A makers' club needs a table clock that writes the time in a bowl of sand, wipes it away and writes it again. It will stand on the club's open bench, where visitors watch it work and members learn from it, so the works should stay in view. The club will build one in its own workshop, from pocket money: this is a cheap product.

Later a member will make a wooden box and a deck round the works. Lamps, switch and battery will go into that box, so they must stay free on their leads. The club has chosen a small turret shell to do the writing.

The clock runs indoors on dry fine sand, at 15 to 30 °C. Beginners will handle it and jam it by hand. Spilt sand should stay off the circuits. Members must be able to reach the circuits without emptying the bowl.

| Need | Target or limit |
|---|---|
| Number | 1, no repeat planned |
| Display | hours and minutes, four digits at least 20 mm tall |
| Writing the time | 15 s at most |
| Wiping the sand | 10 s at most |
| Strokes that should meet | within 2 mm |
| Writing tip (given) | shell 16.5 mm long, 5.5 mm across |
| Supply | 5 V, 5 W, charged from a USB lead |
| Running without a lead | 3 h at least |
| Works, without lamps, switch, battery and loose leads | 170 x 170 mm at most in plan |
| Mass with sand and battery | 400 g at most |
| Reaching the circuits | 10 min at most, sand left in |

---

**What the sand asks for**

The forces are tiny. The shell and its drag come to about 5 g, or 0.05 N. The difficulty is depth: I want 4 mm of sand and a groove 2.5 mm deep, so the tip must neither skate nor scrape the floor. Play and sag matter more than strength.

Four digits 12 mm wide with 3 mm gaps need 57 mm, and I draw them 24 mm tall. An oval bowl, 102 x 72 mm outside, takes that field with room for the sand to pile up. Its long side lies across the works, because the arms have to stand behind it and the box allows only 170 mm.

**Moving the shell**

Two crossed slides would draw the straightest lines, but their rails would frame the bowl and hide the sand. A two-joint arm with a servo at its elbow swings 13 g and a lead over the bowl. I choose a five-bar linkage: both servos sit still behind the bowl, 26.6 mm apart, and only light links move. Upper arms are 39 mm and forearms 48 mm. The right forearm runs 12 mm past the wrist, bent by 35°, and carries the shell.

At full stretch the tip is 97 mm from the right shoulder, so drag asks for 0.05 N x 97 mm = 5 N mm. A metal-gear micro servo stalls at 180 N mm, and I count on a third of that, 60 N mm. The tightest corner of the field puts the right shoulder 59.6° from centre, and I allow 60°. The controller must also keep the elbows 26 to 92 mm apart, since at 96 mm the forearms come into line and the wrist loses its guidance.

A plain M3 screw in a 3.2 mm hole leaves 0.2 mm at each pivot, 0.6 mm over three. Instead each screw clamps a stainless sleeve, glued into the lower link. The upper link's reamed 4 mm hole runs on it with 0.04 mm of play, 0.12 mm over three. The sleeve is 8 mm long and leaves 1.0 mm for a wave spring of 1.4 mm free height: 0.4 mm x 6 N/mm = 2.4 N takes out the end play, however hard the nut is tightened. The four links are printed in PLA, because the arms need blocks of different height to pass each other on three levels.

**Lifting it between strokes**

A lift servo at the wrist would bring back the weight and the lead. I tip both shoulder servos together on a cradle, hinged 70 mm behind the bowl's centre. At 7° the tip clears the sand by at least 4 mm; at 21.5° it parks above the rim. A third servo does this through a 13 mm crank and a 40 mm link. Parked, crank and link lie almost in line, so the servo carries next to nothing.

Three running fits of 0.04 mm act on a lever of 16.6 mm. At 70 mm that is 0.12 x 70 / 16.6 = 0.5 mm at the tip, a fifth of the groove's depth. A small spring therefore pulls the cradle nose down. With the cradle level it gives 2.4 N on an 11.4 mm lever, 27 N mm, which asks about 20 N mm of the lift servo against the 60 I count on. In this position the tip is 1.5 mm above the bowl's floor, and half a degree of further travel, up to 0.7 mm at the tip, is left to set the depth.

**Wiping it flat**

A scraper on the arm fails on reach: the far inside edge of the bowl is 104 mm from the line of the shoulders, and the arm ends at 97 mm. So I shake the bowl. It floats on four extension springs, 1.5 mm above their carrier, with a coin motor module under each long side. Each spring is stretched 6.1 mm at 1.1 N/mm, so 6.7 N. They fall 0.55 mm over 29 mm, and 4 x 6.7 x 0.55 / 29 = 0.5 N carries bowl and sand. A screw at each corner draws a slider back and sets the tension. Each motor's 0.5 g weight at about 1.7 mm and 9,000 rpm gives 0.8 N. I estimate 3 g of acceleration, and plan 5 s of it.

**A chassis from sheet**

For one clock no tool pays. Flat pieces are laser-cut and shaped ones printed; reaming and countersinking are bench work. The chassis is 3 mm MDF with tabs and captive nuts. The base is 4 mm plywood, because a countersunk M3 head takes 1.95 mm of it and would leave only 1 mm of a 3 mm sheet. In 4 mm aluminium the base would weigh about 140 g against 35 g, and break the mass limit.

The side walls are glued into the floor. Two M4 screws run down outside them and clamp the tray plate, which carries the bowl. Their nuts are glued into the base, so the tray comes off from above.

**Feeding three servos from one small cell**

A running servo takes 0.15 A and a starting one 0.7 A, so a 0.5 A converter can't start even one. I use a 1 A charger and converter module on a 1000 mAh lithium-polymer cell. Writing takes two servos, 0.1 A to hold the lift and 0.07 A for logic and lamps: 0.47 A. With one servo starting it is 1.02 A, a shade over the module's 1 A, so the starts stay an open point until the limiter named below is in. Two can't start together, so the controller staggers their pulses, ramps every move at up to 120°/s on average, and never moves lift and shoulders together. If beginners jam both arms, the controller drops the pulses after writing, and a resettable fuse stands behind it.

The charger loses 1.4 W for most of an hour. Its stand is an open ABS frame, as PLA would soften.

The cradle's servo leads are coiled and tied, with free length for the tilt. The shaker leads have slack so that the tray can be lifted aside.

**Assembly and service**

Boards and the clock module's cover go onto the floor, and the floor onto the base. Then come lift, side walls, cradle, plugs, back wall, tray and bowl. Controller and charger follow. The linkage is stacked on the bench and goes onto both shafts as one unit. Sand goes in last. For service, two shaft screws free the linkage and the two M4 screws free the tray, with the sand still in the bowl. Deck rests, two layers of 3 mm plywood at each corner of the tray, wait for the wooden deck.

**Check against the brief**

- Digits: met, 24 mm tall; all four corners of the 57 x 24 mm field are in reach.
- Writing time: to be tested. Three digits take 22 moves of at least 0.2 s; I expect 6 to 10 s for four.
- Wiping in 10 s: to be tested; 5 s planned.
- Strokes within 2 mm: to be tested. The pivots give 0.12 mm, but 1° of servo error at 85 mm is 1.5 mm.
- Shell: met; its 16.5 mm put the tip 1.5 mm above the bowl's floor, and its 5.5 mm fit under the 8 mm forearm, where it is pinned and glued.
- Supply: charging from a USB lead is met. Writing takes 0.47 A x 5 V = 2.4 W, but a servo start touches 5.1 W for a moment, and a jam of both arms takes 6 to 7 W until the controller drops the pulses, so the 5 W limit is missed. A current limiter in the servos' plus leads, where a jam can't starve the controller, must hold them to 0.75 A, which makes (0.75 + 0.07) A x 5.2 V = 4.3 W, and cut off a lasting jam, as the fuse may no longer trip. Starts get slower, so the writing time must be tested with it. Its circuit, which has to ride through a start yet cut off a jam, and its place have to be worked out.
- Three hours: to be tested. With 10 s of writing and 5 s of shaking a minute I get 0.15 A on average, about 0.9 W from a 3.7 Wh cell, so 4 h.
- Plan size: met, about 150 x 148 mm over controller case and charger; the hoods may add 20 mm.
- Mass: to be weighed. I estimate 303 to 333 g, plus 31 g of sand, which leaves at least 36 g for hoods, lips and limiter.
- Circuits in 10 min: to be timed; four screws and the hoods, and for the clock module also its cover's two screws, whose nuts must be held from below.
- Sand off the circuits: missed in part. The tray has no opening under the bowl, but at 61 mm it is narrower than the bowl's 72 mm. Most of the clock module lies outside its edge, so a clear 2 mm acrylic plate covers the module. It stands 8 mm above the board on the module's own two screws, and the backup cell slides out under it. About 3 mm of the servo driver board still lie bare, and controller and charger stand in the open until the deck is on. Clear hoods must cover these three; their room beside the cradle and the charger's cooling have to be worked out. Each shaker board also reaches 5 mm past the bowl's flange, with solder joints on top; a lip on the flange must cover them.
- Cost: not costed. Bought modules and sheet save tooling, but the parts must be priced and the sum put to the club before release.
- Lamps, switch and battery: met; all lie outside the base, free on their leads.
- Works in view: met for linkage, cradle and bowl, which nothing covers; the lift servo, its crank and the servo driver lie under the tray, and come into view when it is lifted aside.
- Jams by hand: a stalled servo bends its 8 x 3 mm upper arm with 180 N mm / 32 mm³ = 6 MPa, against about 50 MPa for PLA. Horns and gears have to be tested.

Two margins are thin. If the clock writes while it charges, I estimate 78 °C at the charger's posts, where ABS bears about 80 °C. And a servo start on a low cell draws 1.8 A through a 2 A battery plug. In a jam that becomes up to 1.8 x 7 / 5.1 = 2.5 A, until the limiter is in. The charger could burn fingers, so it must take at most 0.5 A from the lead, clock included: about half the heat, but over two hours' charging. How to hold a 1 A module to this has to be worked out.

The model below has none of these changes yet. The release waits for all four, limiter, hoods, lips and charging limit, for the club's word on the cost, and for a heat test of the charger under its hood at 30 °C.

design.py (build123d, millimetres) builds the pieces and their assembly, and ends with product, the parts list, where each made piece names the folder of its shop programs. Its other words: bodies: what moves as one, the first standing still; joins: how the copies of a body hold; joints: a tree, each at 0 in the pose drawn; loops: pins that close a linkage; springs: their two ends; cables: drawn only; order: each copy with the way it comes from, and how far; show: about six seconds of the product at work; yearly: how many are made in a year; spec: the ratings, loads, sizes and flows of such a product; drives: what moves each axis; tools: tool points with their payload. Part 1 of 3:

FILE: design.py
"""Sea-shell sand clock: a five-bar plotter on a tipping cradle writes the time into a bowl of sand, and two motors shake it flat."""

import cmath
from math import acos, atan2, cos, degrees, radians, sin, sqrt

from build123d import *


# Sheet and its joints
SHEET, PLY = 3, 4
PLAY = 0.2  # in tab holes and pivots
M4_HOLE, M3_HOLE, M2_HOLE = 4.3, 3.2, 2.2
NUT_SLOT = (2.6, 5.7)  # ISO 4032 M3, along and across the screw
SLOTTED = {2: (3.8, 1.4, 0.4), 2.5: (4.5, 1.8, 0.45)}  # ISO 1207: head, its height, pitch
M4_THIN_NUT, M3_NUT, M2_NUT, WASHER, M2_WASHER = 2, 2.4, 1.6, 0.5, 0.3  # heights
M4_FLATS, M3_FLATS, M2_SINK = 7, 5.5, 4
SINK, M3_SINK = 0.2, 7.1  # countersunk heads lie this far inside the base's underside
PITCH, FINE_PITCH = 2.54, 1.27  # header standards
PCB = 1.6
GRIP = 0.02  # a plug is this much tight in its socket

# Base and chassis
BASE_X, BASE_Y = (-97, 52), (-76, 70)
BASE_WINDOW, BASE_WINDOW_X = (92, 96), -16  # room for the nuts under the chassis floor
FLOOR_X, FLOOR_WIDTH = (-82, 40), 124
FLOOR_TOP = PLY + SHEET
TONGUE_X, TONGUE_Y = (12.5, 49.5), (-75, -55)  # the floor runs on under the charger
FOOT_SCREW_X, SPARE_HOLE_X, FOOT_SCREW_Y = -41, -29.5, 56.5
MARK_HOLE, MARK_D = (49, -40), 1.5
WALL_Y, WALL_TOP = 51, 33.5
WALL_NOSE, WALL_KNEE_X = (-78, 18), -32.5
FOOT_TAB, WALL_TABS_X = 10, (-55, 12)
TOP_TAB = (6, 2.6)  # keys the tray plate, under each deck rest
BACK_X, BACK_WIDTH = 29, 111
BACK_TAB, BACK_TABS_Z = 4, (12, 28)
BACK_SCREW_Z, BACK_NUT_X, BACK_SLOT_END = 21, 19.5, 10.5
BACK_WINDOWS = [(-40, 15, 12, 10), (-6, 18, 20, 16)]  # y, z, width, height of the cable ways
TRAY_X, TRAY_SIZE = -1.5, (61, 121.5)
TRAY_TOP = WALL_TOP + SHEET
TRAY_NOTCH, TRAY_NOTCH_X = (7, 3), 19.5
# Each tie screw draws tray plate, side wall and floor together against a nut in the base: one flat past contact gives about 40 N.
TIE_Y = 55.5  # head and nut reach over the wall's edge
REST_SIZE, REST_AT = (12, 9.5), (20.5, 53.5)

# Micro servo of the MG90S class, from the ears' upper face along its shaft
SERVO_SIZE, SERVO_FOOT, SERVO_SHOULDER = (22.3, 11.8), -19.3, 2
SERVO_OFFSET = 5.2  # from the shaft to the middle of the case
EAR_SPAN, EAR_THICK, EAR_HOLES = 32, 2.5, 27.6
SQUARE_NUT = (4, 4, 1.2)  # DIN 562 M2: the servo's case or a hole in the base keeps it from turning
SHAFT_SCREW, SHAFT_HOLE = 2.5, 2.7
TOWER_TOP, COLLAR_TOP, SHAFT_TOP = 7, 8, 12
SPLINE_D, SPLINE_ROOT, SPLINE_TEETH = 4.8, 4.4, 20
SERVO_LEAD = (-5.7, 0, -16.5)
SERVO_CASE_SCREWS = (18.5, 8)
SERVO_WINDOW = (23, 13)
HORN_HUB, HORN_HEIGHT, HORN_BLADE, HORN_SOCKET = 7, 4, 1.5, 3
HORN_TOP = SHAFT_TOP - HORN_SOCKET + HORN_HEIGHT
HORN_SCREW, HORN_TIP = 6, 2.6
SERVO_TORQUE, SERVO_SPEED = 0.18, 550  # N m at stall and degrees a second, at 4.8 V

# Cradle, from its hinge: u toward the bowl, w up when it is level
HINGE = (-70, 14)
TILT, PARKED_TILT = 12.5, 21.5
PLATE_TOP, PLATE_U, PLATE_LENGTH = 29, (-11, 19), 104
PLATE_UNDER = PLATE_TOP - SHEET
CHEEK_Y = WALL_Y - SHEET - WASHER - PLAY
# The lift's four pivots: a dry bush, glued in the sheet, runs on a steel sleeve that the pivot's screw clamps
BUSH, CRANK_BUSH = (4, 5.5), (3, 4.5)  # ISO 3547 bore and outside, as long as the sheet is thick
BUSH_PLAY, GLUE_GAP, SLEEVE = 0.04, 0.03, 4
CHEEK_WIDTH, CHEEK_FOOT, CHEEK_TAB_U = 16, 6, 6.5
CHEEK_NUT_W, CHEEK_SLOT_END = 21, 16.5
PAIR_Y, SHOULDER_GAP = -8.3, 26.6
LUG, LUG_R = (13, 16), 4.5
CHEEK_EDGE_W, CHEEK_EYE, CHEEK_EYE_R, CHEEK_EYE_HOLE = 13, (11.5, 7.5), 2.8, 2.2

# Lift
LIFT_SHAFT, CRANK, LIFT_LINK = (-14, 15.5), 13, 40
LINK_WIDTH, LINK_EYE_WALL, CRANK_SLEEVE = 5, 2.25, SHEET + 2 * PLAY
LIFT_SWING = 60
LINK_Y = PAIR_Y + SHEET + WASHER + 1.5 * PLAY
LIFT_EARS_Y = LINK_Y + SHEET / 2 + PLAY + M2_WASHER + HORN_TOP
PANEL_Y = LIFT_EARS_Y - SHEET / 2
PANEL_FRONT, PANEL_TOP, PANEL_TABS_X = -29, 26, (-20, 15)
# A spring pulls the cradle nose down, 27 N mm when level and 52 parked, and so keeps pivots and servo gears on one flank; it asks 21 N mm of the servo at most
BIAS_D, BIAS_WIRE, BIAS_COILS, BIAS_FREE = 5, 0.5, 23, 20
BIAS_POST_X, BIAS_POST_TOP, BIAS_LOOP_Z = -34, 12.5, 10.5

UPPER_ARM, FOREARM, TIP, TIP_BEND = 39, 48, 12, 35
SPREAD = 30  # each upper arm stands this far out when its servo is centred
SHOULDER_SWING = 120  # the controller's share of the servo's 180
ARM_WIDTH, ARM_THICK = 8, 3
# Elbows and wrist: the screw clamps a steel sleeve, which is glued in the lower link; the upper link runs on it with BUSH_PLAY
PIVOT_HOLE, PIVOT_SLEEVE, PIVOT_WASHER = 4, 8, (4.1, 8)
BLOCK_WIDTH, BLOCK_REACH, BLOCK_STEP, ARM_EDGE = 9.5, 10.5, 0.7, 0.4
LEVEL_STEP = ARM_THICK + WASHER
# The sleeve's length sets the wave spring: 6 N/mm over 0.4 presses the links together with 2.5 N at 810 MPa, and leaves no end play
WAVE_SIZE, WAVE_FREE, WAVE_GAP = (4.2, 7.8, 0.1), 1.4, PIVOT_SLEEVE - 2 * LEVEL_STEP
RIGHT_RISE = 3
LEFT_RISE = RIGHT_RISE + LEVEL_STEP
ARM_SEAT = PLATE_UNDER + HORN_TOP
STYLUS_LENGTH, STYLUS_D, STYLUS_PIN, STYLUS_HOLE = 16.5, 5.5, 2, 2.1

# Bowl and its springs
BOWL_AXES, BOWL_HEIGHT, BOWL_WALL, BOWL_FLOOR, BOWL_Z = (72, 102), 13, 2, 1.5, 40
SAND_DEPTH = 4
FLANGE_REACH, FLANGE_WIDTH, FLANGE_THICK = 44.5, 30, 2.5
FLANGE_EYE, EYE_HOLE, EYE_SIZE = (42.5, 13.5), 1.4, (4.4, 4.2)
EYE_THICK = 1.5  # the springs fall 0.55 to these eyes, and so carry the 0.5 N of bowl and sand
CARRIER_THICK, CARRIER_END, CARRIER_WAIST, CARRIER_WING = 2, 48.5, (27.5, 19), 36.5
CARRIER_OPENING = (40, 68)  # the tray plate is shut under it, and keeps spilt sand off the boards
CARRIER_SCREW_AT = (16, 43.5)
ANCHOR, ANCHOR_ANGLE, ANCHOR_RISE = (31, 47.5), 14, 2.8
POST_SIZE, POST_HEIGHT, SLIDER_RUN = (2.4, 7.4), 6.4, 14
SLIDER_SIZE, SLIDER_GAP = (6, 7.4), 0.4
SLIDER_POCKET = 1  # holds the nut
SLIDER_EYE, SLIDER_EAR = (4, 6), (4, 2.4)
SPRING_D, SPRING_WIRE, SPRING_COILS, SPRING_FREE = 4.2, 0.6, 26, 23
SHAKER_X, SHAKER_SIZE, SHAKER_HOLES = 39.5, 20, 20
COIN_D, COIN_HEIGHT, COIN_X = 10, 3, -1.5
SHAKER_TERMINAL = (7.5, 6)

# Controller
CONTROLLER_AT, CONTROLLER_SIZE = (-71.7, -66.3, 11), (50, 19)
CONTROLLER_HOLES = [(21.8, -6.5), (21.8, 6.5)]
STRIP_X, STRIP_ROWS, STRIP_WAYS, STRIP_HEIGHT = -3.1, 15.24, 16, 7
DEBUG_HEADERS = [(5, 0), (21.8, 0)]
STRIP_DRILL, DEBUG_DRILL = 1, 0.65
CASE_WALL, CASE_HEIGHT, CASE_LEDGE = 1.2, 6, 0.8
CLIP_X, CLIP_LENGTH, CLIP_REACH = -11.8, 13, 5
CASE_SCREWS, PACKING_SIZE = [(-14, -2.4), (12, -2.4)], (38, 12)
PLUG_HEIGHT, PLUG_WIDTH, PIN, HEADER_BASE = 14, 2.4, 0.64, 2.5

# Bought boards
CHARGER_AT, CHARGER_SIZE = (30.5, -67, 12), (36.4, 22.4)
CHARGER_HOLE, CHARGER_PEG = (16, 8.6), (16, -8.6)
CHARGER_STRIP, CHARGER_WAYS = (-4.6, -9.6), 5
CHARGER_PINS = ["5V", "GND", "LBO", "GND", "EN", "VS", "BAT", "USB"]  # from the USB-A end, where the strip takes the first five
USB_AT, USB_SIZE, USB_LUG_X = (-18.7, 1), (14, 13.1, 5.7), 3
# The charger loses 1.4 W for an hour: an open frame of ABS leaves 5 mm of air under the chips, and touches the board only at its corners, at under 70 C
STAND_SIZE, STAND_Y, STAND_WINDOW, STAND_WINDOW_Y = (35, 19.6, 2.8), 1.2, (22, 10), -1
STAND_POST, STAND_REST, STAND_SCREW, STAND_SEAT = 5, (-15, -8.6), (-14.5, 1), 1.6
HOOK_X, HOOK_LENGTH, HOOK_WALL, HOOK_REACH, HOOK_LEAD_IN = -14, 7, 1.8, 1.6, 0.4  # holds the board's far edge down
FUSE_AT, FUSE_SIZE = (15, -45.6, 0), (14, 3.4, 7.4)
SPACER = 2
PWM_AT, PWM_SIZE, PWM_HOLES = (-4, -29), (62.2, 25.4), (55.9, 19)
PWM_ROW_Y, PWM_BUS_X = 8.6, 29.4
CLOCK_AT, CLOCK_SIZE, CLOCK_HOLES = (-44, 34), (28, 27), [(-11.8, -11), (-11.8, 11)]
CLOCK_BUS_X, CELL_X = 12.6, 0.4
CELL_D, CELL_HEIGHT, CELL_PAD = 20, 3.2, 0.2  # IEC 60086 CR2032
# A clear plate keeps sand off the clock module, which the tray leaves bare; the cell slides out under it
GUARD_X, GUARD_WIDTH, GUARD_THICK, GUARD_GAP = (-15.5, 14.5), 28, 2, 8
GUARD_NOTCH = (10.9, 16.2)  # where it starts and its width, round the bus plug

# What lies round the clock on its leads: x, y and heading
BATTERY_AT, BATTERY_SIZE, HOLDER_WALL = (-171, -67, 38), (43, 28, 7), 1.4
INLINE_AT, INLINE_SIZE = (-114, -67, -42), (27, 6.4, 3.6)
SPLICES_AT, SPLICE_SIZE = [(30, -95, 25), (44.5, -90.5, 26)], (14, 3.2)
SUPPLY_PLUG_AT = (44.5, -26, 90)
SWITCH_AT, SWITCH_SIZE, SWITCH_TRAVEL = (4.5, -95, 90), (11, 4, 4), 2
LAMPS_AT = [(-64, -81.5, 168), (-58.5, -89, 186), (-18.5, -103.5, 180), (-20, -114, 192)]
LAMP_FLANGE, LAMP_LEAD, SLEEVE_LENGTH = 5.8, 4, 10
RESISTORS_AT, RESISTOR_SIZE = [(4, -83, 24), (7.5, -85.5, 22), (51, -80, 32), (53.5, -81.5, 32)], (20, 2.4)
PROBE_AT, PROBE_SIZE, PROBE_Z = (-84.5, -120.5, 7), (52, 17.5), 5
PROBE_HOLES = [(-22, -6.2, M2_HOLE), (-23, -3.2, STRIP_DRILL), (-20.5, -3.2, STRIP_DRILL)]  # x, y and diameter at its bare end
PROBE_PINS, PROBE_PADS = (-19, -7.8), (13.7, -4.7)  # a two-way header, and three holes inside the near row
LEAD_TIE_AT, LEAD_TIE_R, LEAD_TIE_WIRE = (-51.5, -42, 20), 4.2, 1.2

UP = (Align.CENTER, Align.CENTER, Align.MIN)
DOWN = (Align.CENTER, Align.CENTER, Align.MAX)
SIDES = (-1, 1)
CORNERS = [(-1, -1), (1, -1), (1, 1), (-1, 1)]


def polar(length, angle):
    return cmath.rect(length, radians(angle))


def heading(v):
    return degrees(cmath.phase(v))


def corner(side_a, side_b, opposite):
    """The angle of a triangle between two of its sides."""
    return degrees(acos((side_a**2 + side_b**2 - opposite**2) / (2 * side_a * side_b)))


def lug_at(tilt):
    return complex(*HINGE) + complex(*LUG) * polar(1, tilt)


def crank_angle(tilt):
    """Where the lift horn points for a tilt of the cradle."""
    span = lug_at(tilt) - complex(*LIFT_SHAFT)
    return heading(span) - corner(CRANK, abs(span), LIFT_LINK)


def anchor_place(sx, sy):
    """The outer face of a post, on its screw: x along the screw, y outward."""
    along = Vector(sx * sin(radians(ANCHOR_ANGLE)), -sy * cos(radians(ANCHOR_ANGLE)))
    return Plane((sx * ANCHOR[0], sy * ANCHOR[1], TRAY_TOP + CARRIER_THICK + ANCHOR_RISE), along, (0, 0, sx * sy)).location


def spring_ends(sx, sy):
    """From the slider's eye to the bowl's."""
    eye = anchor_place(sx, sy) * Pos(POST_SIZE[0] + SLIDER_GAP + SLIDER_EYE[0], SLIDER_EYE[1])
    return eye.position, Vector(sx * FLANGE_EYE[0], sy * FLANGE_EYE[1], BOWL_Z + EYE_THICK / 2)


def bias_ends():
    """From the middle cheek's eye to the far side of the post, where the loop lies aslant between head and nut."""
    eye = complex(*HINGE) + complex(*CHEEK_EYE) * polar(1, TILT)
    post = complex(BIAS_POST_X + M3_HOLE / 2, BIAS_LOOP_Z)
    eye += polar(CHEEK_EYE_HOLE / 2 - BIAS_WIRE, heading(post - eye))
    return [Vector(end.real, PAIR_Y, end.imag) for end in (eye, post)]


def row(ways, pitch=PITCH):
    return [(k - (ways - 1) / 2) * pitch for k in range(ways)]


SPRING_LENGTH = (spring_ends(1, 1)[1] - spring_ends(1, 1)[0]).length
BIAS_LENGTH = (bias_ends()[1] - bias_ends()[0]).length
LINK_BUSHES = [(0, CRANK_BUSH[1]), (LIFT_LINK, BUSH[1])]
CRANK_PIN = complex(*LIFT_SHAFT) + polar(CRANK, crank_angle(TILT))
SHOULDERS = [complex(0, PAIR_Y + side * SHOULDER_GAP / 2) for side in SIDES]
ELBOWS = [shoulder + polar(UPPER_ARM, side * SPREAD) for shoulder, side in zip(SHOULDERS, SIDES)]
WRIST = complex(ELBOWS[0].real + sqrt(FOREARM**2 - (ELBOWS[0].imag - PAIR_Y) ** 2), PAIR_Y)
STYLUS = FOREARM + polar(TIP, TIP_BEND)  # on the right forearm, from its elbow
EAR_HOLES_X = [SERVO_OFFSET + side * EAR_HOLES / 2 for side in SIDES]
CHEEKS_Y = (-CHEEK_Y, PAIR_Y, CHEEK_Y)
FOOT_SCREWS = [(FOOT_SCREW_X, side * FOOT_SCREW_Y) for side in SIDES]
TIE_SCREWS = [(TRAY_X, side * TIE_Y) for side in SIDES]
CARRIER_SCREWS = [(sx * CARRIER_SCREW_AT[0], sy * CARRIER_SCREW_AT[1]) for sx, sy in CORNERS]
CASE_BOLTS = [(CONTROLLER_AT[0] + x, CONTROLLER_AT[1] + y) for x, y in CASE_SCREWS]
STAND_BOLTS = [(CHARGER_AT[0] + x, CHARGER_AT[1] + y) for x, y in (STAND_SCREW, CHARGER_HOLE)]
USB_LUGS = [(USB_LUG_X, side * (USB_SIZE[1] / 2 - 0.15)) for side in SIDES]
BOARD_SCREWS = [(PWM_AT[0] + sx * PWM_HOLES[0] / 2, PWM_AT[1] + sy * PWM_HOLES[1] / 2) for sx, sy in CORNERS]
BOARD_SCREWS += [(CLOCK_AT[0] + x, CLOCK_AT[1] + y) for x, y in CLOCK_HOLES]
CHANNELS_X = [group + x for group in (-20.3, -7.6, 7.6, 20.3) for x in row(4)]
DEBUG_PINS = [(x, y) for y in row(5, FINE_PITCH) for x in row(2, FINE_PITCH)]


# ---------------------------------------------------------------- laser-cut pieces

def t_slot(length, nut_at):
    """The slot for an M3 screw that enters along +x at the origin, with the cross slot of its nut."""
    with BuildSketch() as slot:
        Rectangle(length, M3_HOLE, align=(Align.MIN, Align.CENTER))
        with Locations((nut_at, 0)):
            Rectangle(*NUT_SLOT, align=(Align.MIN, Align.CENTER))
    return slot.sketch


def servo_seat():
    """Window and screw holes for a servo whose shaft stands at the origin."""
    with BuildSketch() as seat:
        with Locations((SERVO_OFFSET, 0)):
            Rectangle(*SERVO_WINDOW)
        with Locations([(x, 0) for x in EAR_HOLES_X]):
            Circle(M2_HOLE / 2)
    return seat.sketch


def upright_edges(tabs_x):
    """The tabs of an upright panel: down into the floor, and out through the back wall."""
    with BuildSketch() as tabs:
        with Locations([(x, PLY + SHEET / 2) for x in tabs_x]):
            Rectangle(FOOT_TAB, SHEET)
        with Locations([(BACK_X + SHEET / 2, z) for z in BACK_TABS_Z]):
            Rectangle(SHEET, BACK_TAB)
    return tabs.sketch


def back_slot():
    return Pos(BACK_X, BACK_SCREW_Z) * Rot(0, 0, 180) * t_slot(BACK_X - BACK_SLOT_END, BACK_X - BACK_NUT_X)


def cheek_top():
    with BuildSketch() as tabs:
        with Locations([(side * CHEEK_TAB_U, PLATE_UNDER + SHEET / 2) for side in SIDES]):
            Rectangle(SHEET, SHEET)
    return tabs.sketch


def cheek_slot():
    return Pos(0, PLATE_UNDER) * Rot(0, 0, -90) * t_slot(PLATE_UNDER - CHEEK_SLOT_END, PLATE_UNDER - CHEEK_NUT_W)


def make_base():
    with BuildPart() as base:
        with BuildSketch():
            with Locations((BASE_X[0], BASE_Y[0])):
                Rectangle(BASE_X[1] - BASE_X[0], BASE_Y[1] - BASE_Y[0], align=Align.MIN)
            with Locations((BASE_WINDOW_X, 0)):
                RectangleRounded(*BASE_WINDOW, 4, mode=Mode.SUBTRACT)
            with Locations(TIE_SCREWS):
                RegularPolygon((M4_FLATS + PLAY) / 2, 6, major_radius=False, mode=Mode.SUBTRACT)  # holds the nut, so that the tray comes off from above
            with Locations(STAND_BOLTS):
                Rectangle(SQUARE_NUT[0] + PLAY, SQUARE_NUT[1] + PLAY, mode=Mode.SUBTRACT)  # holds the nut
            with Locations(MARK_HOLE):
                Circle(MARK_D / 2, mode=Mode.SUBTRACT)
        extrude(amount=PLY)
        with Locations([Pos(x, y) * Rot(180, 0, 0) for x, y in FOOT_SCREWS + CASE_BOLTS]):
            CounterSinkHole(M3_HOLE / 2, M3_SINK / 2, counter_sink_angle=90)
    return base.part


def make_chassis_floor():
    with BuildPart() as floor:
        with BuildSketch():
            with Locations((FLOOR_X[0], 0)):
                Rectangle(FLOOR_X[1] - FLOOR_X[0], FLOOR_WIDTH, align=(Align.MIN, Align.CENTER))
            with Locations((TONGUE_X[0], TONGUE_Y[0])):
                Rectangle(TONGUE_X[1] - TONGUE_X[0], TONGUE_Y[1] - TONGUE_Y[0], align=Align.MIN)
            with Locations([(x, side * WALL_Y) for x in WALL_TABS_X for side in SIDES] + [(x, PANEL_Y) for x in PANEL_TABS_X]):
                Rectangle(FOOT_TAB + PLAY, SHEET + PLAY, mode=Mode.SUBTRACT)
            with Locations(TIE_SCREWS):
                Circle(M4_HOLE / 2, mode=Mode.SUBTRACT)
            with Locations(FOOT_SCREWS + [(SPARE_HOLE_X, side * FOOT_SCREW_Y) for side in SIDES] + [(BIAS_POST_X, PAIR_Y)]):
                Circle(M3_HOLE / 2, mode=Mode.SUBTRACT)
            with Locations(BOARD_SCREWS + STAND_BOLTS):
                Circle(M2_HOLE / 2, mode=Mode.SUBTRACT)
        extrude(amount=SHEET)
    return floor.part


def make_side_wall():
    tabs, slot = upright_edges(WALL_TABS_X), back_slot()
    with BuildPart() as wall:
        with BuildSketch():
            Polygon((WALL_NOSE[0], FLOOR_TOP), (BACK_X, FLOOR_TOP), (BACK_X, WALL_TOP), (WALL_KNEE_X, WALL_TOP), WALL_NOSE, align=None)
            with Locations([(side * REST_AT[0], WALL_TOP) for side in SIDES]):
                Rectangle(*TOP_TAB, align=(Align.CENTER, Align.MIN))
            add(tabs)
            add(slot, mode=Mode.SUBTRACT)
            with Locations(HINGE):
                Circle(M3_HOLE / 2, mode=Mode.SUBTRACT)
        extrude(amount=SHEET)
    return wall.part


def make_back_wall():
    panels = (-WALL_Y, PANEL_Y, WALL_Y)
    with BuildPart() as wall:
        with BuildSketch():
            with Locations((0, FLOOR_TOP)):
                Rectangle(BACK_WIDTH, WALL_TOP - FLOOR_TOP, align=(Align.CENTER, Align.MIN))
            with Locations([(y, z) for y in panels for z in BACK_TABS_Z]):
                Rectangle(SHEET + PLAY, BACK_TAB + PLAY, mode=Mode.SUBTRACT)
            with Locations([(y, BACK_SCREW_Z) for y in panels]):
                Circle(M3_HOLE / 2, mode=Mode.SUBTRACT)
            for y, z, width, height in BACK_WINDOWS:
                with Locations((y, z)):
                    RectangleRounded(width, height, 3, mode=Mode.SUBTRACT)
        extrude(amount=SHEET)
    return wall.part


def make_lift_panel():
    tabs, slot, seat = upright_edges(PANEL_TABS_X), back_slot(), Pos(*LIFT_SHAFT) * servo_seat()
    top = BACK_TABS_Z[1] + BACK_TAB / 2
    with BuildPart() as panel:
        with BuildSketch():
            Polygon((PANEL_FRONT, FLOOR_TOP), (BACK_X, FLOOR_TOP), (BACK_X, top), (BACK_X - 5, top), (BACK_X - 10, PANEL_TOP), (PANEL_FRONT, PANEL_TOP), align=None)
            add(tabs)
            add(slot, mode=Mode.SUBTRACT)
            add(seat, mode=Mode.SUBTRACT)
        extrude(amount=SHEET)
    return panel.part


def make_tray_plate():
    with BuildPart() as plate:
        with BuildSketch():
            with Locations((TRAY_X, 0)):
                Rectangle(*TRAY_SIZE)
            with Locations([(TRAY_X + sx * TRAY_NOTCH_X, sy * (TRAY_SIZE[1] - TRAY_NOTCH[1]) / 2) for sx, sy in CORNERS]):
                Rectangle(*TRAY_NOTCH, mode=Mode.SUBTRACT)
            with GridLocations(2 * REST_AT[0], 2 * WALL_Y, 2, 2):
                Rectangle(TOP_TAB[0] + PLAY, SHEET + PLAY, mode=Mode.SUBTRACT)
            with Locations(TIE_SCREWS):
                Circle(M4_HOLE / 2, mode=Mode.SUBTRACT)
            with Locations(CARRIER_SCREWS):
                Circle(M3_HOLE / 2, mode=Mode.SUBTRACT)
        extrude(amount=SHEET)
    return plate.part


def make_deck_rest():
    with BuildPart() as rest:
        Box(*REST_SIZE, SHEET, align=UP)
    return rest.part


def make_servo_plate():
    seats = [Pos(shoulder.real, shoulder.imag) * Rot(0, 0, side * 90) * servo_seat() for shoulder, side in zip(SHOULDERS, SIDES)]
    with BuildPart() as plate:
        with BuildSketch():
            with Locations((PLATE_U[0], 0)):
                Rectangle(PLATE_U[1] - PLATE_U[0], PLATE_LENGTH, align=(Align.MIN, Align.CENTER))
            add(seats, mode=Mode.SUBTRACT)
            with Locations([(side * CHEEK_TAB_U, y) for y in CHEEKS_Y for side in SIDES]):
                Rectangle(SHEET + PLAY, SHEET + PLAY, mode=Mode.SUBTRACT)
            with Locations([(0, y) for y in CHEEKS_Y]):
                Circle(M3_HOLE / 2, mode=Mode.SUBTRACT)
        extrude(amount=SHEET)
    return plate.part


def make_end_cheek():
    tabs, slot, half = cheek_top(), cheek_slot(), CHEEK_WIDTH / 2
    with BuildPart() as cheek:
        with BuildSketch():
            Polygon((-CHEEK_FOOT, 0), (CHEEK_FOOT, 0), (half, 10), (half, PLATE_UNDER), (-half, PLATE_UNDER), (-half, 10), align=None)
            Circle(CHEEK_FOOT)
            add(tabs)
            add(slot, mode=Mode.SUBTRACT)
            Circle((BUSH[1] + GLUE_GAP) / 2, mode=Mode.SUBTRACT)
        extrude(amount=SHEET)
    return cheek.part


def make_middle_cheek():
    tabs, slot, half = cheek_top(), cheek_slot(), CHEEK_WIDTH / 2
    (u, w), (eye_u, eye_w) = LUG, CHEEK_EYE
    with BuildPart() as cheek:
        with BuildSketch():
            Polygon((-half, CHEEK_EDGE_W), (half - 3, CHEEK_EDGE_W), (eye_u - CHEEK_EYE_R, eye_w), (eye_u + CHEEK_EYE_R, eye_w), (u + LUG_R, w), (half + 3, PLATE_UNDER), (-half, PLATE_UNDER), align=None)
            with Locations(CHEEK_EYE):
                Circle(CHEEK_EYE_R)
                Circle(CHEEK_EYE_HOLE / 2, mode=Mode.SUBTRACT)
            with Locations(LUG):
                Circle(LUG_R)
                Circle(M3_HOLE / 2, mode=Mode.SUBTRACT)
            add(tabs)
            add(slot, mode=Mode.SUBTRACT)
        extrude(amount=SHEET)
    return cheek.part


def make_lift_link():
    with BuildPart() as link:
        with BuildSketch():
            with Locations((LIFT_LINK / 2, 0)):
                Rectangle(LIFT_LINK, LINK_WIDTH)
            for x, bush in LINK_BUSHES:
                with Locations((x, 0)):
                    Circle(bush / 2 + LINK_EYE_WALL)
                    Circle((bush + GLUE_GAP) / 2, mode=Mode.SUBTRACT)
        extrude(amount=SHEET)
    return link.part


def make_clock_guard():
    with BuildPart() as guard:
        with BuildSketch():
            with Locations((GUARD_X[0], 0)):
                Rectangle(GUARD_X[1] - GUARD_X[0], GUARD_WIDTH, align=(Align.MIN, Align.CENTER))
            with Locations((GUARD_NOTCH[0], 0)):
                Rectangle(GUARD_X[1] - GUARD_NOTCH[0], GUARD_NOTCH[1], align=(Align.MIN, Align.CENTER), mode=Mode.SUBTRACT)
            with Locations(CLOCK_HOLES):
                Circle(M2_HOLE / 2, mode=Mode.SUBTRACT)
        extrude(amount=GUARD_THICK)
    return guard.part


def make_case_packing():  # brings the base up to the chassis floor under the controller
    with BuildPart() as packing:
        with BuildSketch():
            Rectangle(*PACKING_SIZE)
            with GridLocations(CASE_SCREWS[1][0] - CASE_SCREWS[0][0], 0, 2, 1):
                Circle(M3_HOLE / 2, mode=Mode.SUBTRACT)
        extrude(amount=SHEET)
    return packing.part


# ---------------------------------------------------------------- printed pieces

def horn_outline(reach, grow=0):
    """A single-arm servo horn seen along its shaft."""
    hub, tip = HORN_HUB / 2 + grow, HORN_TIP + grow
    lean = degrees(acos((hub - tip) / reach))
    a, b = polar(hub, lean), reach + polar(tip, lean)
    with BuildSketch() as outline:
        with BuildLine():
            Line((a.real, -a.imag), (b.real, -b.imag))
            ThreePointArc((b.real, -b.imag), (reach + tip, 0), (b.real, b.imag))
            Line((b.real, b.imag), (a.real, a.imag))
            ThreePointArc((a.real, a.imag), (-hub, 0), (a.real, -a.imag))
        make_face()
    return outline.sketch


def upper_arm(rise):
    """From the horn's upper face: a block that takes the horn, and the arm on top of it."""
    pocket = horn_outline(HORN_SCREW, PLAY / 2)
    with BuildPart() as arm:
        with BuildSketch(Plane.XY.offset(-HORN_BLADE)):
            Circle(BLOCK_WIDTH / 2)
            Rectangle(BLOCK_REACH, BLOCK_WIDTH, align=(Align.MIN, Align.CENTER))
        extrude(amount=HORN_BLADE + rise + BLOCK_STEP)
        chamfer(arm.edges().group_by(Axis.Z)[-1], BLOCK_STEP)
        with BuildSketch(Plane.XY.offset(rise)):
            with Locations((UPPER_ARM / 2, 0)):
                SlotCenterToCenter(UPPER_ARM, ARM_WIDTH)
        extrude(amount=ARM_THICK)
        chamfer(arm.edges().group_by(Axis.Z)[-1], ARM_EDGE)
        extrude(pocket, amount=HORN_BLADE, dir=(0, 0, -1), mode=Mode.SUBTRACT)
        with Locations((0, 0, rise + ARM_THICK)):
            Hole((SHAFT_HOLE + PLAY) / 2)
            with Locations((HORN_SCREW, 0)):
                Hole(0.9)  # the screw cuts its thread in arm and horn, and pins them together
            with Locations((2 * HORN_SCREW + 0.5, 0)):
                Hole(1)
            with Locations((UPPER_ARM, 0)):
                Hole(PIVOT_HOLE / 2)
    return arm.part


def make_left_upper_arm():
    return upper_arm(LEFT_RISE)


def make_right_upper_arm():
    return upper_arm(RIGHT_RISE)


def make_left_forearm():
    with BuildPart() as arm:
        with BuildSketch():
            with Locations((FOREARM / 2, 0)):
                SlotCenterToCenter(FOREARM, ARM_WIDTH)
            with Locations((0, 0), (FOREARM, 0)):
                Circle(PIVOT_HOLE / 2, mode=Mode.SUBTRACT)
        extrude(amount=ARM_THICK)
        chamfer(arm.faces().sort_by(Axis.Z)[-1].outer_wire().edges(), ARM_EDGE)
    return arm.part


def make_right_forearm():
    with BuildPart() as arm:
        with BuildSketch():
            with Locations((FOREARM / 2, 0)):
                SlotCenterToCenter(FOREARM, ARM_WIDTH)
            with Locations(Pos(FOREARM, 0) * Rot(0, 0, TIP_BEND) * Pos(TIP / 2, 0)):
                SlotCenterToCenter(TIP, ARM_WIDTH)
            with Locations((0, 0), (FOREARM, 0)):
                Circle(PIVOT_HOLE / 2, mode=Mode.SUBTRACT)
            with Locations((STYLUS.real, STYLUS.imag)):
                Circle(STYLUS_HOLE / 2, mode=Mode.SUBTRACT)
        extrude(amount=ARM_THICK)
        chamfer(arm.faces().sort_by(Axis.Z)[-1].outer_wire().edges(), ARM_EDGE)
    return arm.part


def make_bowl():
    eyes = [(sx * FLANGE_EYE[0], sy * FLANGE_EYE[1]) for sx, sy in CORNERS]
    with BuildPart() as bowl:
        with BuildSketch():
            Ellipse(BOWL_AXES[0] / 2, BOWL_AXES[1] / 2)
        extrude(amount=BOWL_HEIGHT)
        with BuildSketch():
            RectangleRounded(2 * FLANGE_REACH, FLANGE_WIDTH, 1)
            with Locations(eyes):
                RectangleRounded(*EYE_SIZE, 0.8)
                Circle(EYE_HOLE / 2, mode=Mode.SUBTRACT)
        extrude(amount=FLANGE_THICK)
        with Locations((0, 0, FLANGE_THICK)), GridLocations(2 * SHAKER_X, SHAKER_HOLES, 2, 2):
            CounterSinkHole(M2_HOLE / 2, M2_SINK / 2, FLANGE_THICK, counter_sink_angle=90)
        with Locations([(x, y, EYE_THICK) for x, y in eyes]):
            Box(*EYE_SIZE, FLANGE_THICK, align=UP, mode=Mode.SUBTRACT)
        with BuildSketch(Plane.XY.offset(BOWL_FLOOR)):
            Ellipse(BOWL_AXES[0] / 2 - BOWL_WALL, BOWL_AXES[1] / 2 - BOWL_WALL)
        extrude(amount=BOWL_HEIGHT, mode=Mode.SUBTRACT)
        fillet(bowl.edges().group_by(Axis.Z)[-1], 0.6)
    return bowl.part


def make_spring_carrier():
    posts = [Pos(0, 0, -TRAY_TOP) * anchor_place(sx, sy) for sx, sy in CORNERS]
    on_post = lambda x, y: tuple((posts[2] * Pos(x, y)).position)[:2]
    half = POST_SIZE[1] / 2
    quarter = [(0, 0), (CARRIER_WAIST[0], 0), CARRIER_WAIST, (CARRIER_WING, CARRIER_WAIST[1]), on_post(SLIDER_RUN, half), on_post(0, half), on_post(0, -half), (CARRIER_WAIST[0] - 2, CARRIER_END), (0, CARRIER_END)]
    with BuildPart() as carrier:
        with BuildSketch():
            Polygon(*quarter, align=None)
            mirror(about=Plane.YZ)
            mirror(about=Plane.XZ)
            RectangleRounded(*CARRIER_OPENING, 10, mode=Mode.SUBTRACT)
        extrude(amount=CARRIER_THICK)
        with Locations([Pos(0, 0, POST_HEIGHT / 2 - ANCHOR_RISE) * post for post in posts]):
            Box(*POST_SIZE, POST_HEIGHT, align=(Align.MIN, Align.CENTER, Align.CENTER))
        with Locations([post * Rot(0, 90, 0) for post in posts]):
            Cylinder(M3_HOLE / 2, POST_SIZE[0], align=UP, mode=Mode.SUBTRACT)
        with Locations([(x, y, CARRIER_THICK) for x, y in CARRIER_SCREWS]):
            CounterSinkHole(M3_HOLE / 2, 3.4, counter_sink_angle=90)
    return carrier.part


def make_slider():
    """Along its screw in x; alike above and below, so that it serves all four corners."""
    with BuildPart() as slider:
        Box(*SLIDER_SIZE, 2 * ANCHOR_RISE, align=(Align.MIN, Align.CENTER, Align.CENTER))
        with BuildSketch():
            with Locations((SLIDER_EYE[0], SLIDER_EYE[1] / 2)):
                SlotCenterToCenter(SLIDER_EYE[1], SLIDER_EAR[0], rotation=90)
            with Locations(SLIDER_EYE):
                Circle(EYE_HOLE / 2, mode=Mode.SUBTRACT)
        extrude(amount=SLIDER_EAR[1] / 2, both=True)
        Cylinder(M3_HOLE / 2, SLIDER_SIZE[0], align=UP, rotation=(0, 90, 0), mode=Mode.SUBTRACT)
        with BuildSketch(Plane.YZ.offset(SLIDER_SIZE[0])):
            RegularPolygon(NUT_SLOT[1] / 2, 6, major_radius=False)
        extrude(amount=-SLIDER_POCKET, mode=Mode.SUBTRACT)
    return slider.part


def make_controller_case():
    """The board slides in from the USB end, under the two clips."""
    length, width = (size + 2 * PLAY for size in CONTROLLER_SIZE)
    seat = CONTROLLER_AT[2] - FLOOR_TOP
    lip = seat + PCB + STRIP_HEIGHT + PLAY
    with BuildPart() as case:
        Box(length + 2 * CASE_WALL, width + 2 * CASE_WALL, CASE_HEIGHT, align=UP)
        with Locations((CLIP_X, 0)):
            Box(CLIP_LENGTH, width + 2 * CASE_WALL, lip + CASE_WALL, align=UP)
        with Locations((-CASE_WALL / 2, 0, seat)):
            Box(length + CASE_WALL, width, lip - seat, align=UP, mode=Mode.SUBTRACT)
            Box(length + CASE_WALL, width + 2 * (CASE_WALL - CLIP_REACH), lip, align=UP, mode=Mode.SUBTRACT)
        with Locations((-CASE_WALL / 2, 0, CASE_WALL)):
            Box(length + CASE_WALL, width - 2 * CASE_LEDGE, seat, align=UP, mode=Mode.SUBTRACT)
        with Locations(CONTROLLER_HOLES[0]):
            Box(6.8, 6.4, seat, align=UP)
            Cylinder(0.85, seat, align=UP, mode=Mode.SUBTRACT)
        with Locations(CASE_SCREWS):
            Cylinder(M3_HOLE / 2, CASE_WALL, align=UP, mode=Mode.SUBTRACT)
    return case.part


def make_charger_stand():
    """The board drops onto the peg and swings under the hook; its screw runs through the post to a nut under the floor."""
    height, edge = CHARGER_AT[2] - FLOOR_TOP, CHARGER_SIZE[1] / 2
    ledge, nose, throat, lip = edge - 2 * HOOK_REACH, edge - HOOK_REACH, edge + PLAY, height + PCB + PLAY
    with BuildPart() as stand:
        with BuildSketch():
            with Locations((0, STAND_Y)):
                RectangleRounded(*STAND_SIZE[:2], 1)
            with Locations((0, STAND_WINDOW_Y)):
                RectangleRounded(*STAND_WINDOW, 2, mode=Mode.SUBTRACT)
        extrude(amount=STAND_SIZE[2])
        with Locations(CHARGER_HOLE, CHARGER_PEG, STAND_REST):
            Cylinder(STAND_POST / 2, height, align=UP)
        with Locations((*CHARGER_PEG, height)):
            Cylinder(M2_HOLE / 2, PCB, align=UP)
        chamfer(stand.edges().group_by(Axis.Z)[-1], 0.3)
        with BuildSketch(Plane.YZ.offset(HOOK_X)):
            Polygon((ledge, 0), (throat + HOOK_WALL, 0), (throat + HOOK_WALL, lip + HOOK_WALL), (nose, lip + HOOK_WALL), (nose, lip + HOOK_LEAD_IN),
                    (nose + HOOK_LEAD_IN, lip), (throat, lip), (throat, height), (ledge, height), align=None)
        extrude(amount=HOOK_LENGTH / 2, both=True)
        with Locations((*CHARGER_HOLE, height)):
            Hole(M2_HOLE / 2)
        with Locations((*STAND_SCREW, STAND_SIZE[2])):
            CounterBoreHole(M2_HOLE / 2, SLOTTED[2][0] / 2 + PLAY, STAND_SIZE[2] - STAND_SEAT)
    return stand.part


def make_battery_holder():
    length, width, height = BATTERY_SIZE
    with BuildPart() as holder:
        with BuildSketch():
            RectangleRounded(length + 2 * (HOLDER_WALL + PLAY), width + 2 * (HOLDER_WALL + PLAY), 3)
        extrude(amount=height + HOLDER_WALL)
        fillet(holder.edges().group_by(Axis.Z)[-1], 0.8)
        with BuildSketch(Plane.XY.offset(HOLDER_WALL)):
            RectangleRounded(length + 2 * PLAY, width + 2 * PLAY, 1.5)
            with Locations((-length / 2, width / 4)):
                Rectangle(6, 6)
        extrude(amount=height, mode=Mode.SUBTRACT)
    return holder.part


# ---------------------------------------------------------------- springs and board

def make_spring():  # the coil's envelope from eye to eye: 1.1 N/mm, 6.7 N as fitted
    with BuildPart() as spring:
        Cylinder(SPRING_D / 2, SPRING_LENGTH, align=UP)
        Cylinder(SPRING_D / 2 - SPRING_WIRE, SPRING_LENGTH, align=UP, mode=Mode.SUBTRACT)
    return spring.part


def make_bias_spring():  # the coil's envelope from loop to loop: 0.3 N/mm, 2.4 N with the cradle level
    with BuildPart() as spring:
        Cylinder(BIAS_D / 2, BIAS_LENGTH, align=UP)
        Cylinder(BIAS_D / 2 - BIAS_WIRE, BIAS_LENGTH, align=UP, mode=Mode.SUBTRACT)
    return spring.part


def make_controller_board():
    with BuildPart() as board:
        with BuildSketch():
            Rectangle(*CONTROLLER_SIZE)
            with Locations(CONTROLLER_HOLES):
                Circle(M2_HOLE / 2, mode=Mode.SUBTRACT)
            with Locations((STRIP_X, 0)), GridLocations(PITCH, STRIP_ROWS, STRIP_WAYS, 2):
                Circle(STRIP_DRILL / 2, mode=Mode.SUBTRACT)
            with Locations(DEBUG_HEADERS), Locations(DEBUG_PINS):
                Circle(DEBUG_DRILL / 2, mode=Mode.SUBTRACT)
        extrude(amount=PCB)
    return board.part


# ---------------------------------------------------------------- bought units

def spline_outline():
    points = [polar((SPLINE_D, SPLINE_ROOT)[k % 2] / 2, k * 180 / SPLINE_TEETH) for k in range(2 * SPLINE_TEETH)]
    with BuildSketch() as outline:
        Polygon(*[(p.real, p.imag) for p in points], align=None)
    return outline.sketch


def make_servo_case():
    with BuildPart() as case:
        with BuildSketch(Plane.XY.offset(SERVO_FOOT)):
            with Locations((SERVO_OFFSET, 0)):
                RectangleRounded(*SERVO_SIZE, 0.8)
        extrude(amount=SERVO_SHOULDER - SERVO_FOOT)
        for z in (SERVO_FOOT + 4.5, -4.5):  # seams of the three-part case
            with BuildSketch(Plane.XY.offset(z)):
                with Locations((SERVO_OFFSET, 0)):
                    Rectangle(*SERVO_SIZE)
                    RectangleRounded(SERVO_SIZE[0] - 0.4, SERVO_SIZE[1] - 0.4, 0.6, mode=Mode.SUBTRACT)
            extrude(amount=0.3, mode=Mode.SUBTRACT)
        with BuildSketch():
            with Locations((SERVO_OFFSET, 0)):
                RectangleRounded(EAR_SPAN, SERVO_SIZE[1], 1)
            with Locations([(x, 0) for x in EAR_HOLES_X]):
                Circle(M2_HOLE / 2, mode=Mode.SUBTRACT)
        extrude(amount=-EAR_THICK)
        with BuildSketch():
            Circle(SERVO_SIZE[1] / 2 - 0.1)
            with Locations((3, 0)):
                SlotCenterToCenter(6, 5.6)
        extrude(amount=TOWER_TOP)
        fillet(case.edges().group_by(Axis.Z)[-1], 0.5)
        Cylinder(3.5, COLLAR_TOP, align=UP)
        with Locations(SERVO_LEAD):
            Box(1, 4.4, 2, align=(Align.MAX, Align.CENTER, Align.CENTER), mode=Mode.SUBTRACT)
        with Locations((0, 0, COLLAR_TOP)):
            Hole(SPLINE_D / 2 + 0.03, COLLAR_TOP)
        with BuildSketch(Plane.XY.offset(SERVO_FOOT)):  # the sunk heads of the four case screws
            with Locations((SERVO_OFFSET, 0)), GridLocations(*SERVO_CASE_SCREWS, 2, 2):
                Circle(1.4)
                Circle(1.15, mode=Mode.SUBTRACT)
                with PolarLocations(0, 2, angular_range=180):
                    Rectangle(1.4, 0.35)
        extrude(amount=0.6, mode=Mode.SUBTRACT)
    return case.part


def make_servo_output():
    teeth = spline_outline()
    with BuildPart() as output:
        with Locations((0, 0, 0.05)):
            Cylinder(SPLINE_D / 2, COLLAR_TOP + 0.25, align=UP)
        extrude(Pos(0, 0, COLLAR_TOP) * teeth, amount=SHAFT_TOP - COLLAR_TOP)
        with Locations((0, 0, SHAFT_TOP)):
            Hole(SHAFT_SCREW / 2, 7)
    return output.part


def horn(reach, holes):
    """From its upper face; the socket is the servo's 4.8 mm spline of 20 teeth."""
    blade, teeth = horn_outline(reach), spline_outline()
    with BuildPart() as body:
        Cylinder(HORN_HUB / 2, HORN_HEIGHT, align=DOWN)
        extrude(blade, amount=HORN_BLADE, dir=(0, 0, -1))
        extrude(Pos(0, 0, -HORN_HEIGHT) * teeth, amount=HORN_SOCKET, mode=Mode.SUBTRACT)
        for x, d in [(0, SHAFT_HOLE), *holes]:
            with Locations((x, 0)):
                Hole(d / 2)
    return body.part


def make_shoulder_horn():
    return horn(HORN_SCREW, [(HORN_SCREW, 1.6)])


def make_lift_horn():
    return horn(CRANK, [(HORN_SCREW, 1.2), ((HORN_SCREW + CRANK) / 2, 1.2), (CRANK, M2_HOLE)])


def make_stylus():
    """A turret shell with its mouth ground flat, point down."""
    whorls = [(STYLUS_D / 2 * 0.76**k, -STYLUS_LENGTH * (1 - 0.78**k) / (1 - 0.78**7)) for k in range(8)]
    with BuildPart() as shell:
        with BuildSketch(Plane.XZ):
            with BuildLine():
                for (r0, z0), (r1, z1) in zip(whorls, whorls[1:]):
                    ThreePointArc((0.9 * r0, z0), (0.52 * (r0 + r1), (z0 + z1) / 2), (0.9 * r1, z1))
                Polyline((0.9 * whorls[-1][0], -STYLUS_LENGTH), (0, -STYLUS_LENGTH), (0, 0), (0.9 * whorls[0][0], 0))
            make_face()
        revolve(axis=Axis.Z)
        Hole(STYLUS_HOLE / 2, ARM_THICK)
    return shell.part


def make_sand():
    with BuildPart() as sand:
        with BuildSketch():
            Ellipse(BOWL_AXES[0] / 2 - BOWL_WALL, BOWL_AXES[1] / 2 - BOWL_WALL)
        extrude(amount=SAND_DEPTH)
    return sand.part


def make_shaker_board():
    """From the face that lies on the bowl; its parts hang below, +x outward."""
    with BuildPart() as board:
        with BuildSketch():
            RectangleRounded(SHAKER_SIZE, SHAKER_SIZE, 0.6)
            with GridLocations(0, SHAKER_HOLES, 1, 2):
                Circle(2.3)
                Circle(M2_HOLE / 2, mode=Mode.SUBTRACT)
            with Locations((SHAKER_SIZE / 2, 0)):
                Circle(2, mode=Mode.SUBTRACT)
            with Locations((SHAKER_TERMINAL[0], 0)), GridLocations(0, 2 * SHAKER_TERMINAL[1], 1, 2), GridLocations(0, PITCH, 1, 2):
                Circle(0.4, mode=Mode.SUBTRACT)
        extrude(amount=-PCB)
        with Locations((5.5, 0, -PCB)):
            Box(1.4, 3, 1, align=DOWN)  # transistor
        with Locations((-5.5, -7, -PCB), (-5.5, 7, -PCB)):
            Box(3.2, 1.6, 0.6, align=DOWN)  # flyback diode and series resistor
    return board.part


def make_shaker_terminal():
    """A two-way terminal under the board, with its solder joints on top."""
    with BuildPart() as terminal:
        with Locations((0, 0, -PCB)):
            Box(4, 5, 4, align=DOWN)
        with GridLocations(0, PITCH, 1, 2):
            Cylinder(0.4, PCB, align=DOWN)
        with BuildSketch():
            with GridLocations(0, PITCH, 1, 2):
                SlotOverall(3, 1.9)
                SlotOverall(1.6, 0.5, mode=Mode.SUBTRACT)
        extrude(amount=0.3)
    return terminal.part


def make_shaker_motor():
    with BuildPart() as can:
        Cylinder(COIN_D / 2, COIN_HEIGHT, align=DOWN)
        with Locations((0, 0, -0.5)):
            Cylinder(COIN_D / 2 - 0.3, COIN_HEIGHT - 1, align=DOWN, mode=Mode.SUBTRACT)
        Cylinder(0.5, COIN_HEIGHT, align=DOWN)
    return can.part


def make_shaker_rotor():  # the eccentric weight inside the coin motor
    with BuildPart() as rotor:
        with BuildSketch(Plane.XY.offset(-0.55)):
            Circle(COIN_D / 2 - 0.6)
            split(bisect_by=Plane.YZ)
            Circle(1.4)
            Circle(0.53, mode=Mode.SUBTRACT)
        extrude(amount=1.1 - COIN_HEIGHT)
    return rotor.part


def socket_strip(ways):
    """Turned-contact sockets at 2.54 mm along x, from the board's upper face."""
    with BuildPart() as strip:
        Box(ways * PITCH, 2.5, STRIP_HEIGHT, align=UP)
        with GridLocations(PITCH, 0, ways, 1):
            Cylinder(0.45, PCB + 1.4, align=DOWN)
        with Locations((0, 0, STRIP_HEIGHT)), GridLocations(PITCH, 0, ways, 1):
            Cylinder(0.9, 5.5, align=DOWN, mode=Mode.SUBTRACT)
    return strip.part


def socket_contacts(ways):
    with BuildPart() as contacts:
        with Locations((0, 0, STRIP_HEIGHT)), GridLocations(PITCH, 0, ways, 1):
            Cylinder(0.9, 5.5, align=DOWN)
            Cylinder(0.4, 5.2, align=DOWN, mode=Mode.SUBTRACT)
    return contacts.part


def make_socket_strip():
    return socket_strip(STRIP_WAYS)


def make_socket_contacts():
    return socket_contacts(STRIP_WAYS)


def make_charger_strip():
    return socket_strip(CHARGER_WAYS)


def make_charger_contacts():
    return socket_contacts(CHARGER_WAYS)


def make_jumper_plug():
    with BuildPart() as plug:
        Box(PLUG_WIDTH, PLUG_WIDTH, PLUG_HEIGHT, align=UP)
        Cylinder(0.4 + GRIP / 2, 5, align=DOWN)
        with Locations((0, -PLUG_WIDTH / 2, PLUG_HEIGHT / 2)):
            Box(1.5, 0.8, 4, mode=Mode.SUBTRACT)  # the window of the contact's latch
    return plug.part


def make_debug_header():  # ARM Cortex debug connector, 2 x 5 at 1.27 mm
    with BuildPart() as header:
        Box(3.2, 6.4, 1.5, align=UP)
        with Locations((0, 0, -PCB - 0.5)), Locations(DEBUG_PINS):
            Box(0.4, 0.4, PCB + 5, align=UP)
    return header.part

def make_ribbon_plug():
    with BuildPart() as plug:
        Box(4.2, 11.5, 5, align=UP)
        with Locations(DEBUG_PINS):
            Box(0.4 - GRIP, 0.4 - GRIP, 3.2, align=UP, mode=Mode.SUBTRACT)
    return plug.part


def socket_plug(ways):
    """A crimp housing for square pins at 2.54 mm along y."""
    with BuildPart() as plug:
        Box(PLUG_WIDTH, ways * PITCH, PLUG_HEIGHT, align=UP)
        with GridLocations(0, PITCH, 1, ways):
            Box(PIN - GRIP, PIN - GRIP, 6.5, align=UP, mode=Mode.SUBTRACT)
    return plug.part


def make_lead_plug():
    return socket_plug(3)


def make_bus_plug():
    return socket_plug(6)


def pin_header(columns, rows):
    with BuildPart() as header:
        Box(columns * PITCH, rows * PITCH, HEADER_BASE, align=UP)
        with GridLocations(PITCH, PITCH, columns, rows):
            Box(PIN, PIN, HEADER_BASE + 6, align=UP)
    return header.part


def make_pwm_board():
    channels, bus = pin_header(4, 3), pin_header(1, 6)
    with BuildPart() as board:
        with BuildSketch():
            RectangleRounded(*PWM_SIZE, 3)
            with GridLocations(*PWM_HOLES, 2, 2):
                Circle(1.25, mode=Mode.SUBTRACT)
        extrude(amount=PCB)
        with Locations((0, 0, PCB)):
            with Locations([(sum(CHANNELS_X[k:k + 4]) / 4, PWM_ROW_Y) for k in range(0, 16, 4)]):
                add(channels)
            with GridLocations(2 * PWM_BUS_X, 0, 2, 1):
                add(bus)
            Box(9.7, 4.4, 1.1, align=UP)  # PCA9685
            with Locations((0, -8.5)):
                Box(7.5, 7, 8.5, align=UP)  # supply terminal
            with Locations((-15, -6)):
                Cylinder(4, 11.5, align=UP)  # 1000 uF
    return board.part


def make_clock_module():
    bus = pin_header(1, 6)
    with BuildPart() as board:
        with BuildSketch():
            RectangleRounded(*CLOCK_SIZE, 1)
            with Locations(CLOCK_HOLES):
                Circle(1.25, mode=Mode.SUBTRACT)
        extrude(amount=PCB)
        with Locations((CLOCK_BUS_X, 0, PCB)):
            add(bus)
        with Locations((0, 4), (0, -4)):
            Box(5, 4, 1.6, align=DOWN)  # clock chip and memory
    return board.part


def make_cell_clip():  # the plus contact: the cell slides in under it along y
    inside, height = CELL_D + 2 * PLAY, CELL_PAD + CELL_HEIGHT
    with BuildPart() as clip:
        Box(inside + 0.5, 10, height + 0.55, align=UP)
        Box(inside, 10, height + 0.3, align=UP, mode=Mode.SUBTRACT)
        with Locations((0, 0, height)):
            Cone(1.5, 2.5, 0.4, align=UP)
    return clip.part


def make_cell_pad():  # the minus contact
    with BuildPart() as pad:
        Cylinder(6, CELL_PAD, align=UP)
    return pad.part


def make_backup_cell():
    with BuildPart() as cell:
        Cylinder(CELL_D / 2, CELL_HEIGHT, align=UP)
        chamfer(cell.edges().group_by(Axis.Z)[0], 0.4)
    return cell.part


def make_charger_board():
    with BuildPart() as board:
        with BuildSketch():
            RectangleRounded(*CHARGER_SIZE, 2.5)
            with Locations(CHARGER_HOLE, CHARGER_PEG):
                Circle(1.25, mode=Mode.SUBTRACT)
            with Locations(USB_AT), Locations(USB_LUGS):
                Circle(1.15, mode=Mode.SUBTRACT)
            with Locations([(CHARGER_STRIP[0] + row(CHARGER_WAYS)[0] + k * PITCH, CHARGER_STRIP[1]) for k in range(len(CHARGER_PINS))]):
                Circle(STRIP_DRILL / 2, mode=Mode.SUBTRACT)
        extrude(amount=PCB)
        with Locations((0, 0, PCB)):
            for x, y, size in [(-3, 5.5, (6, 6, 3)), (-4, -2.5, (4, 4, 1)), (6, -1, (1.6, 3, 1.1))]:  # coil, converter, charger
                with Locations((x, y)):
                    Box(*size, align=UP)
            with Locations((-9, 4), (-9, 0), (-9, -4), (1.5, 1), (1.5, -3), (3.8, -5), (6.5, -5.5), (9, -5), (10, -1), (10.5, 2.5), (11.2, -9), (13.2, -9), (3.8, 2)):
                Box(1.25, 2, 0.8, align=UP)
    return board.part


def make_usb_socket():  # USB Type-A, 12.5 x 5.1 inside; the mouth faces -x
    with BuildPart() as socket:
        with Locations((0, 0, 3.6)):
            Box(*USB_SIZE)
            fillet(socket.edges().filter_by(Axis.X), 0.7)
            with Locations((-2.5, 0)):
                Box(9, 12.5, 5.1, mode=Mode.SUBTRACT)
            with Locations((-2, 0, 1)):
                Box(8.5, 11, 1.8)
        with Locations((4.5, 0)):
            Box(5, 11, 1, align=UP)
        with Locations((0, 0, -PCB)), Locations(USB_LUGS):
            Box(1.6, 0.3, PCB + 2, align=UP)  # the shell's lugs, soldered in the board
        with BuildSketch(Plane.XY.offset(6)):
            with Locations((-2.5, -3), (-2.5, 3)):
                RectangleRounded(7, 2.8, 0.8)
                with Locations((0.6, 0)):
                    Rectangle(6, 1.5, mode=Mode.SUBTRACT)
        extrude(amount=1, mode=Mode.SUBTRACT)
    return socket.part


def make_charging_socket():  # USB Micro-B; the mouth faces +x
    with BuildPart() as socket:
        Box(5.6, 7.5, 2.5, align=UP)
        chamfer(socket.edges().filter_by(Axis.X).group_by(Axis.Z)[0], 0.7)
        with Locations((1, 0, 0.7)):
            Box(4, 6.9, 1.5, align=UP, mode=Mode.SUBTRACT)
        with Locations((1, -2.2, 2), (1, 2.2, 2)):
            Box(1.6, 0.8, 1, align=UP, mode=Mode.SUBTRACT)
    return socket.part


def make_battery_socket():  # JST PH, two ways; the mouth faces +y
    with BuildPart() as socket:
        Box(7.6, 6.5, 5.4, align=UP)
        with Locations((0, 1, 0.6)):
            Box(5.8, 4.5, 4.2, align=UP, mode=Mode.SUBTRACT)
        with Locations((0, 0.5, 5)), GridLocations(4, 0, 2, 1):
            Box(0.8, 1.4, 1, mode=Mode.SUBTRACT)  # catch windows
    return socket.part


def make_battery_plug():
    with BuildPart() as plug:
        with Locations((0, 2, 0.6)):
            Box(5.8 + GRIP, 6.5, 4.2, align=UP)
        with Locations((0, 4.85, 0.6)):
            Box(6.8, 0.8, 4.6, align=UP)
    return plug.part


def make_battery():
    with BuildPart() as cell:
        with BuildSketch():
            RectangleRounded(*BATTERY_SIZE[:2], 1.5)
        extrude(amount=BATTERY_SIZE[2])
        fillet(cell.edges().group_by(Axis.Z)[-1], 1)
    return cell.part


def make_inline_plug():  # JST RCY, mated
    length, width, height = INLINE_SIZE
    with BuildPart() as plug:
        Box(length, width - 1.2, height - 0.6, align=UP)
        with Locations((2, 0)):
            Box(length - 10, width, height, align=UP)
        chamfer(plug.edges().filter_by(Axis.X).group_by(Axis.Z)[-1], 0.5)
    return plug.part


def make_supply_plug():
    """A mated pair of three-way crimp housings, on edge."""
    with BuildPart() as plug:
        Box(2 * PLUG_HEIGHT, 2.6, 3 * PITCH, align=UP)
        with Locations([(x, side * 1.3, 1.5 * PITCH + z) for x in (-7, 7) for side in SIDES for z in row(3)]):
            Box(3, 0.8, 1.4, mode=Mode.SUBTRACT)
    return plug.part


def make_fuse():  # a leaded polymer fuse in heat-shrink, on edge
    with BuildPart() as fuse:
        Box(*FUSE_SIZE, align=UP)
        chamfer(fuse.edges().filter_by(Axis.Y), 2)
    return fuse.part


def make_splice():
    with BuildPart() as splice:
        Cylinder(SPLICE_SIZE[1] / 2, SPLICE_SIZE[0], rotation=(0, 90, 0))
        chamfer(splice.edges().filter_by(GeomType.CIRCLE), 0.5)
    return splice.part


def make_switch_body():
    """It lies on its back, pins up, and the knob looks along +y."""
    length, width, height = SWITCH_SIZE
    with BuildPart() as body:
        Box(length, width, height, align=UP)
        with Locations((0, 0.75, height / 2)):
            Box(1.6 + SWITCH_TRAVEL, width - 1.5, 1.7, mode=Mode.SUBTRACT)
        with Locations([(x, 0, height) for x in row(3)]):
            Box(0.8, 0.4, 3, align=UP)
    return body.part


def make_switch_knob():
    with BuildPart() as knob:
        with Locations((0, -0.45, SWITCH_SIZE[2] / 2)):
            Box(1.6, 5, 1.6, align=(Align.CENTER, Align.MIN, Align.CENTER))
    return knob.part


def make_lamp():
    with BuildPart() as lamp:
        Cylinder(2.5, 8.6, align=UP)
        fillet(lamp.edges().group_by(Axis.Z)[-1], 2.4)
        Cylinder(LAMP_FLANGE / 2, 1, align=UP)
        with GridLocations(PITCH, 0, 2, 1):
            Cylinder(0.25, LAMP_LEAD, align=DOWN)
    return lamp.part


def make_lamp_sleeve():
    """Heat-shrink over the joint of lead and wire."""
    with BuildPart() as sleeve:
        Cylinder(1.15, SLEEVE_LENGTH, align=DOWN)
        Cylinder(0.25, LAMP_LEAD, align=DOWN, mode=Mode.SUBTRACT)
        with Locations((0, 0, -LAMP_LEAD)):
            Cylinder(0.6, SLEEVE_LENGTH, align=DOWN, mode=Mode.SUBTRACT)
    return sleeve.part


def make_lamp_resistor():
    with BuildPart() as resistor:
        Cylinder(RESISTOR_SIZE[1] / 2, RESISTOR_SIZE[0], rotation=(0, 90, 0))
        chamfer(resistor.edges().filter_by(GeomType.CIRCLE), 0.4)
    return resistor.part


def make_lead_tie():
    """A twist tie round the coiled servo leads, with its ends twisted together."""
    with BuildPart() as tie:
        Torus(LEAD_TIE_R, LEAD_TIE_WIRE / 2)
        with Locations((LEAD_TIE_R + 1.6, 0)):
            Cylinder(0.8 * LEAD_TIE_WIRE, 4, rotation=(0, 90, 0))
    return tie.part
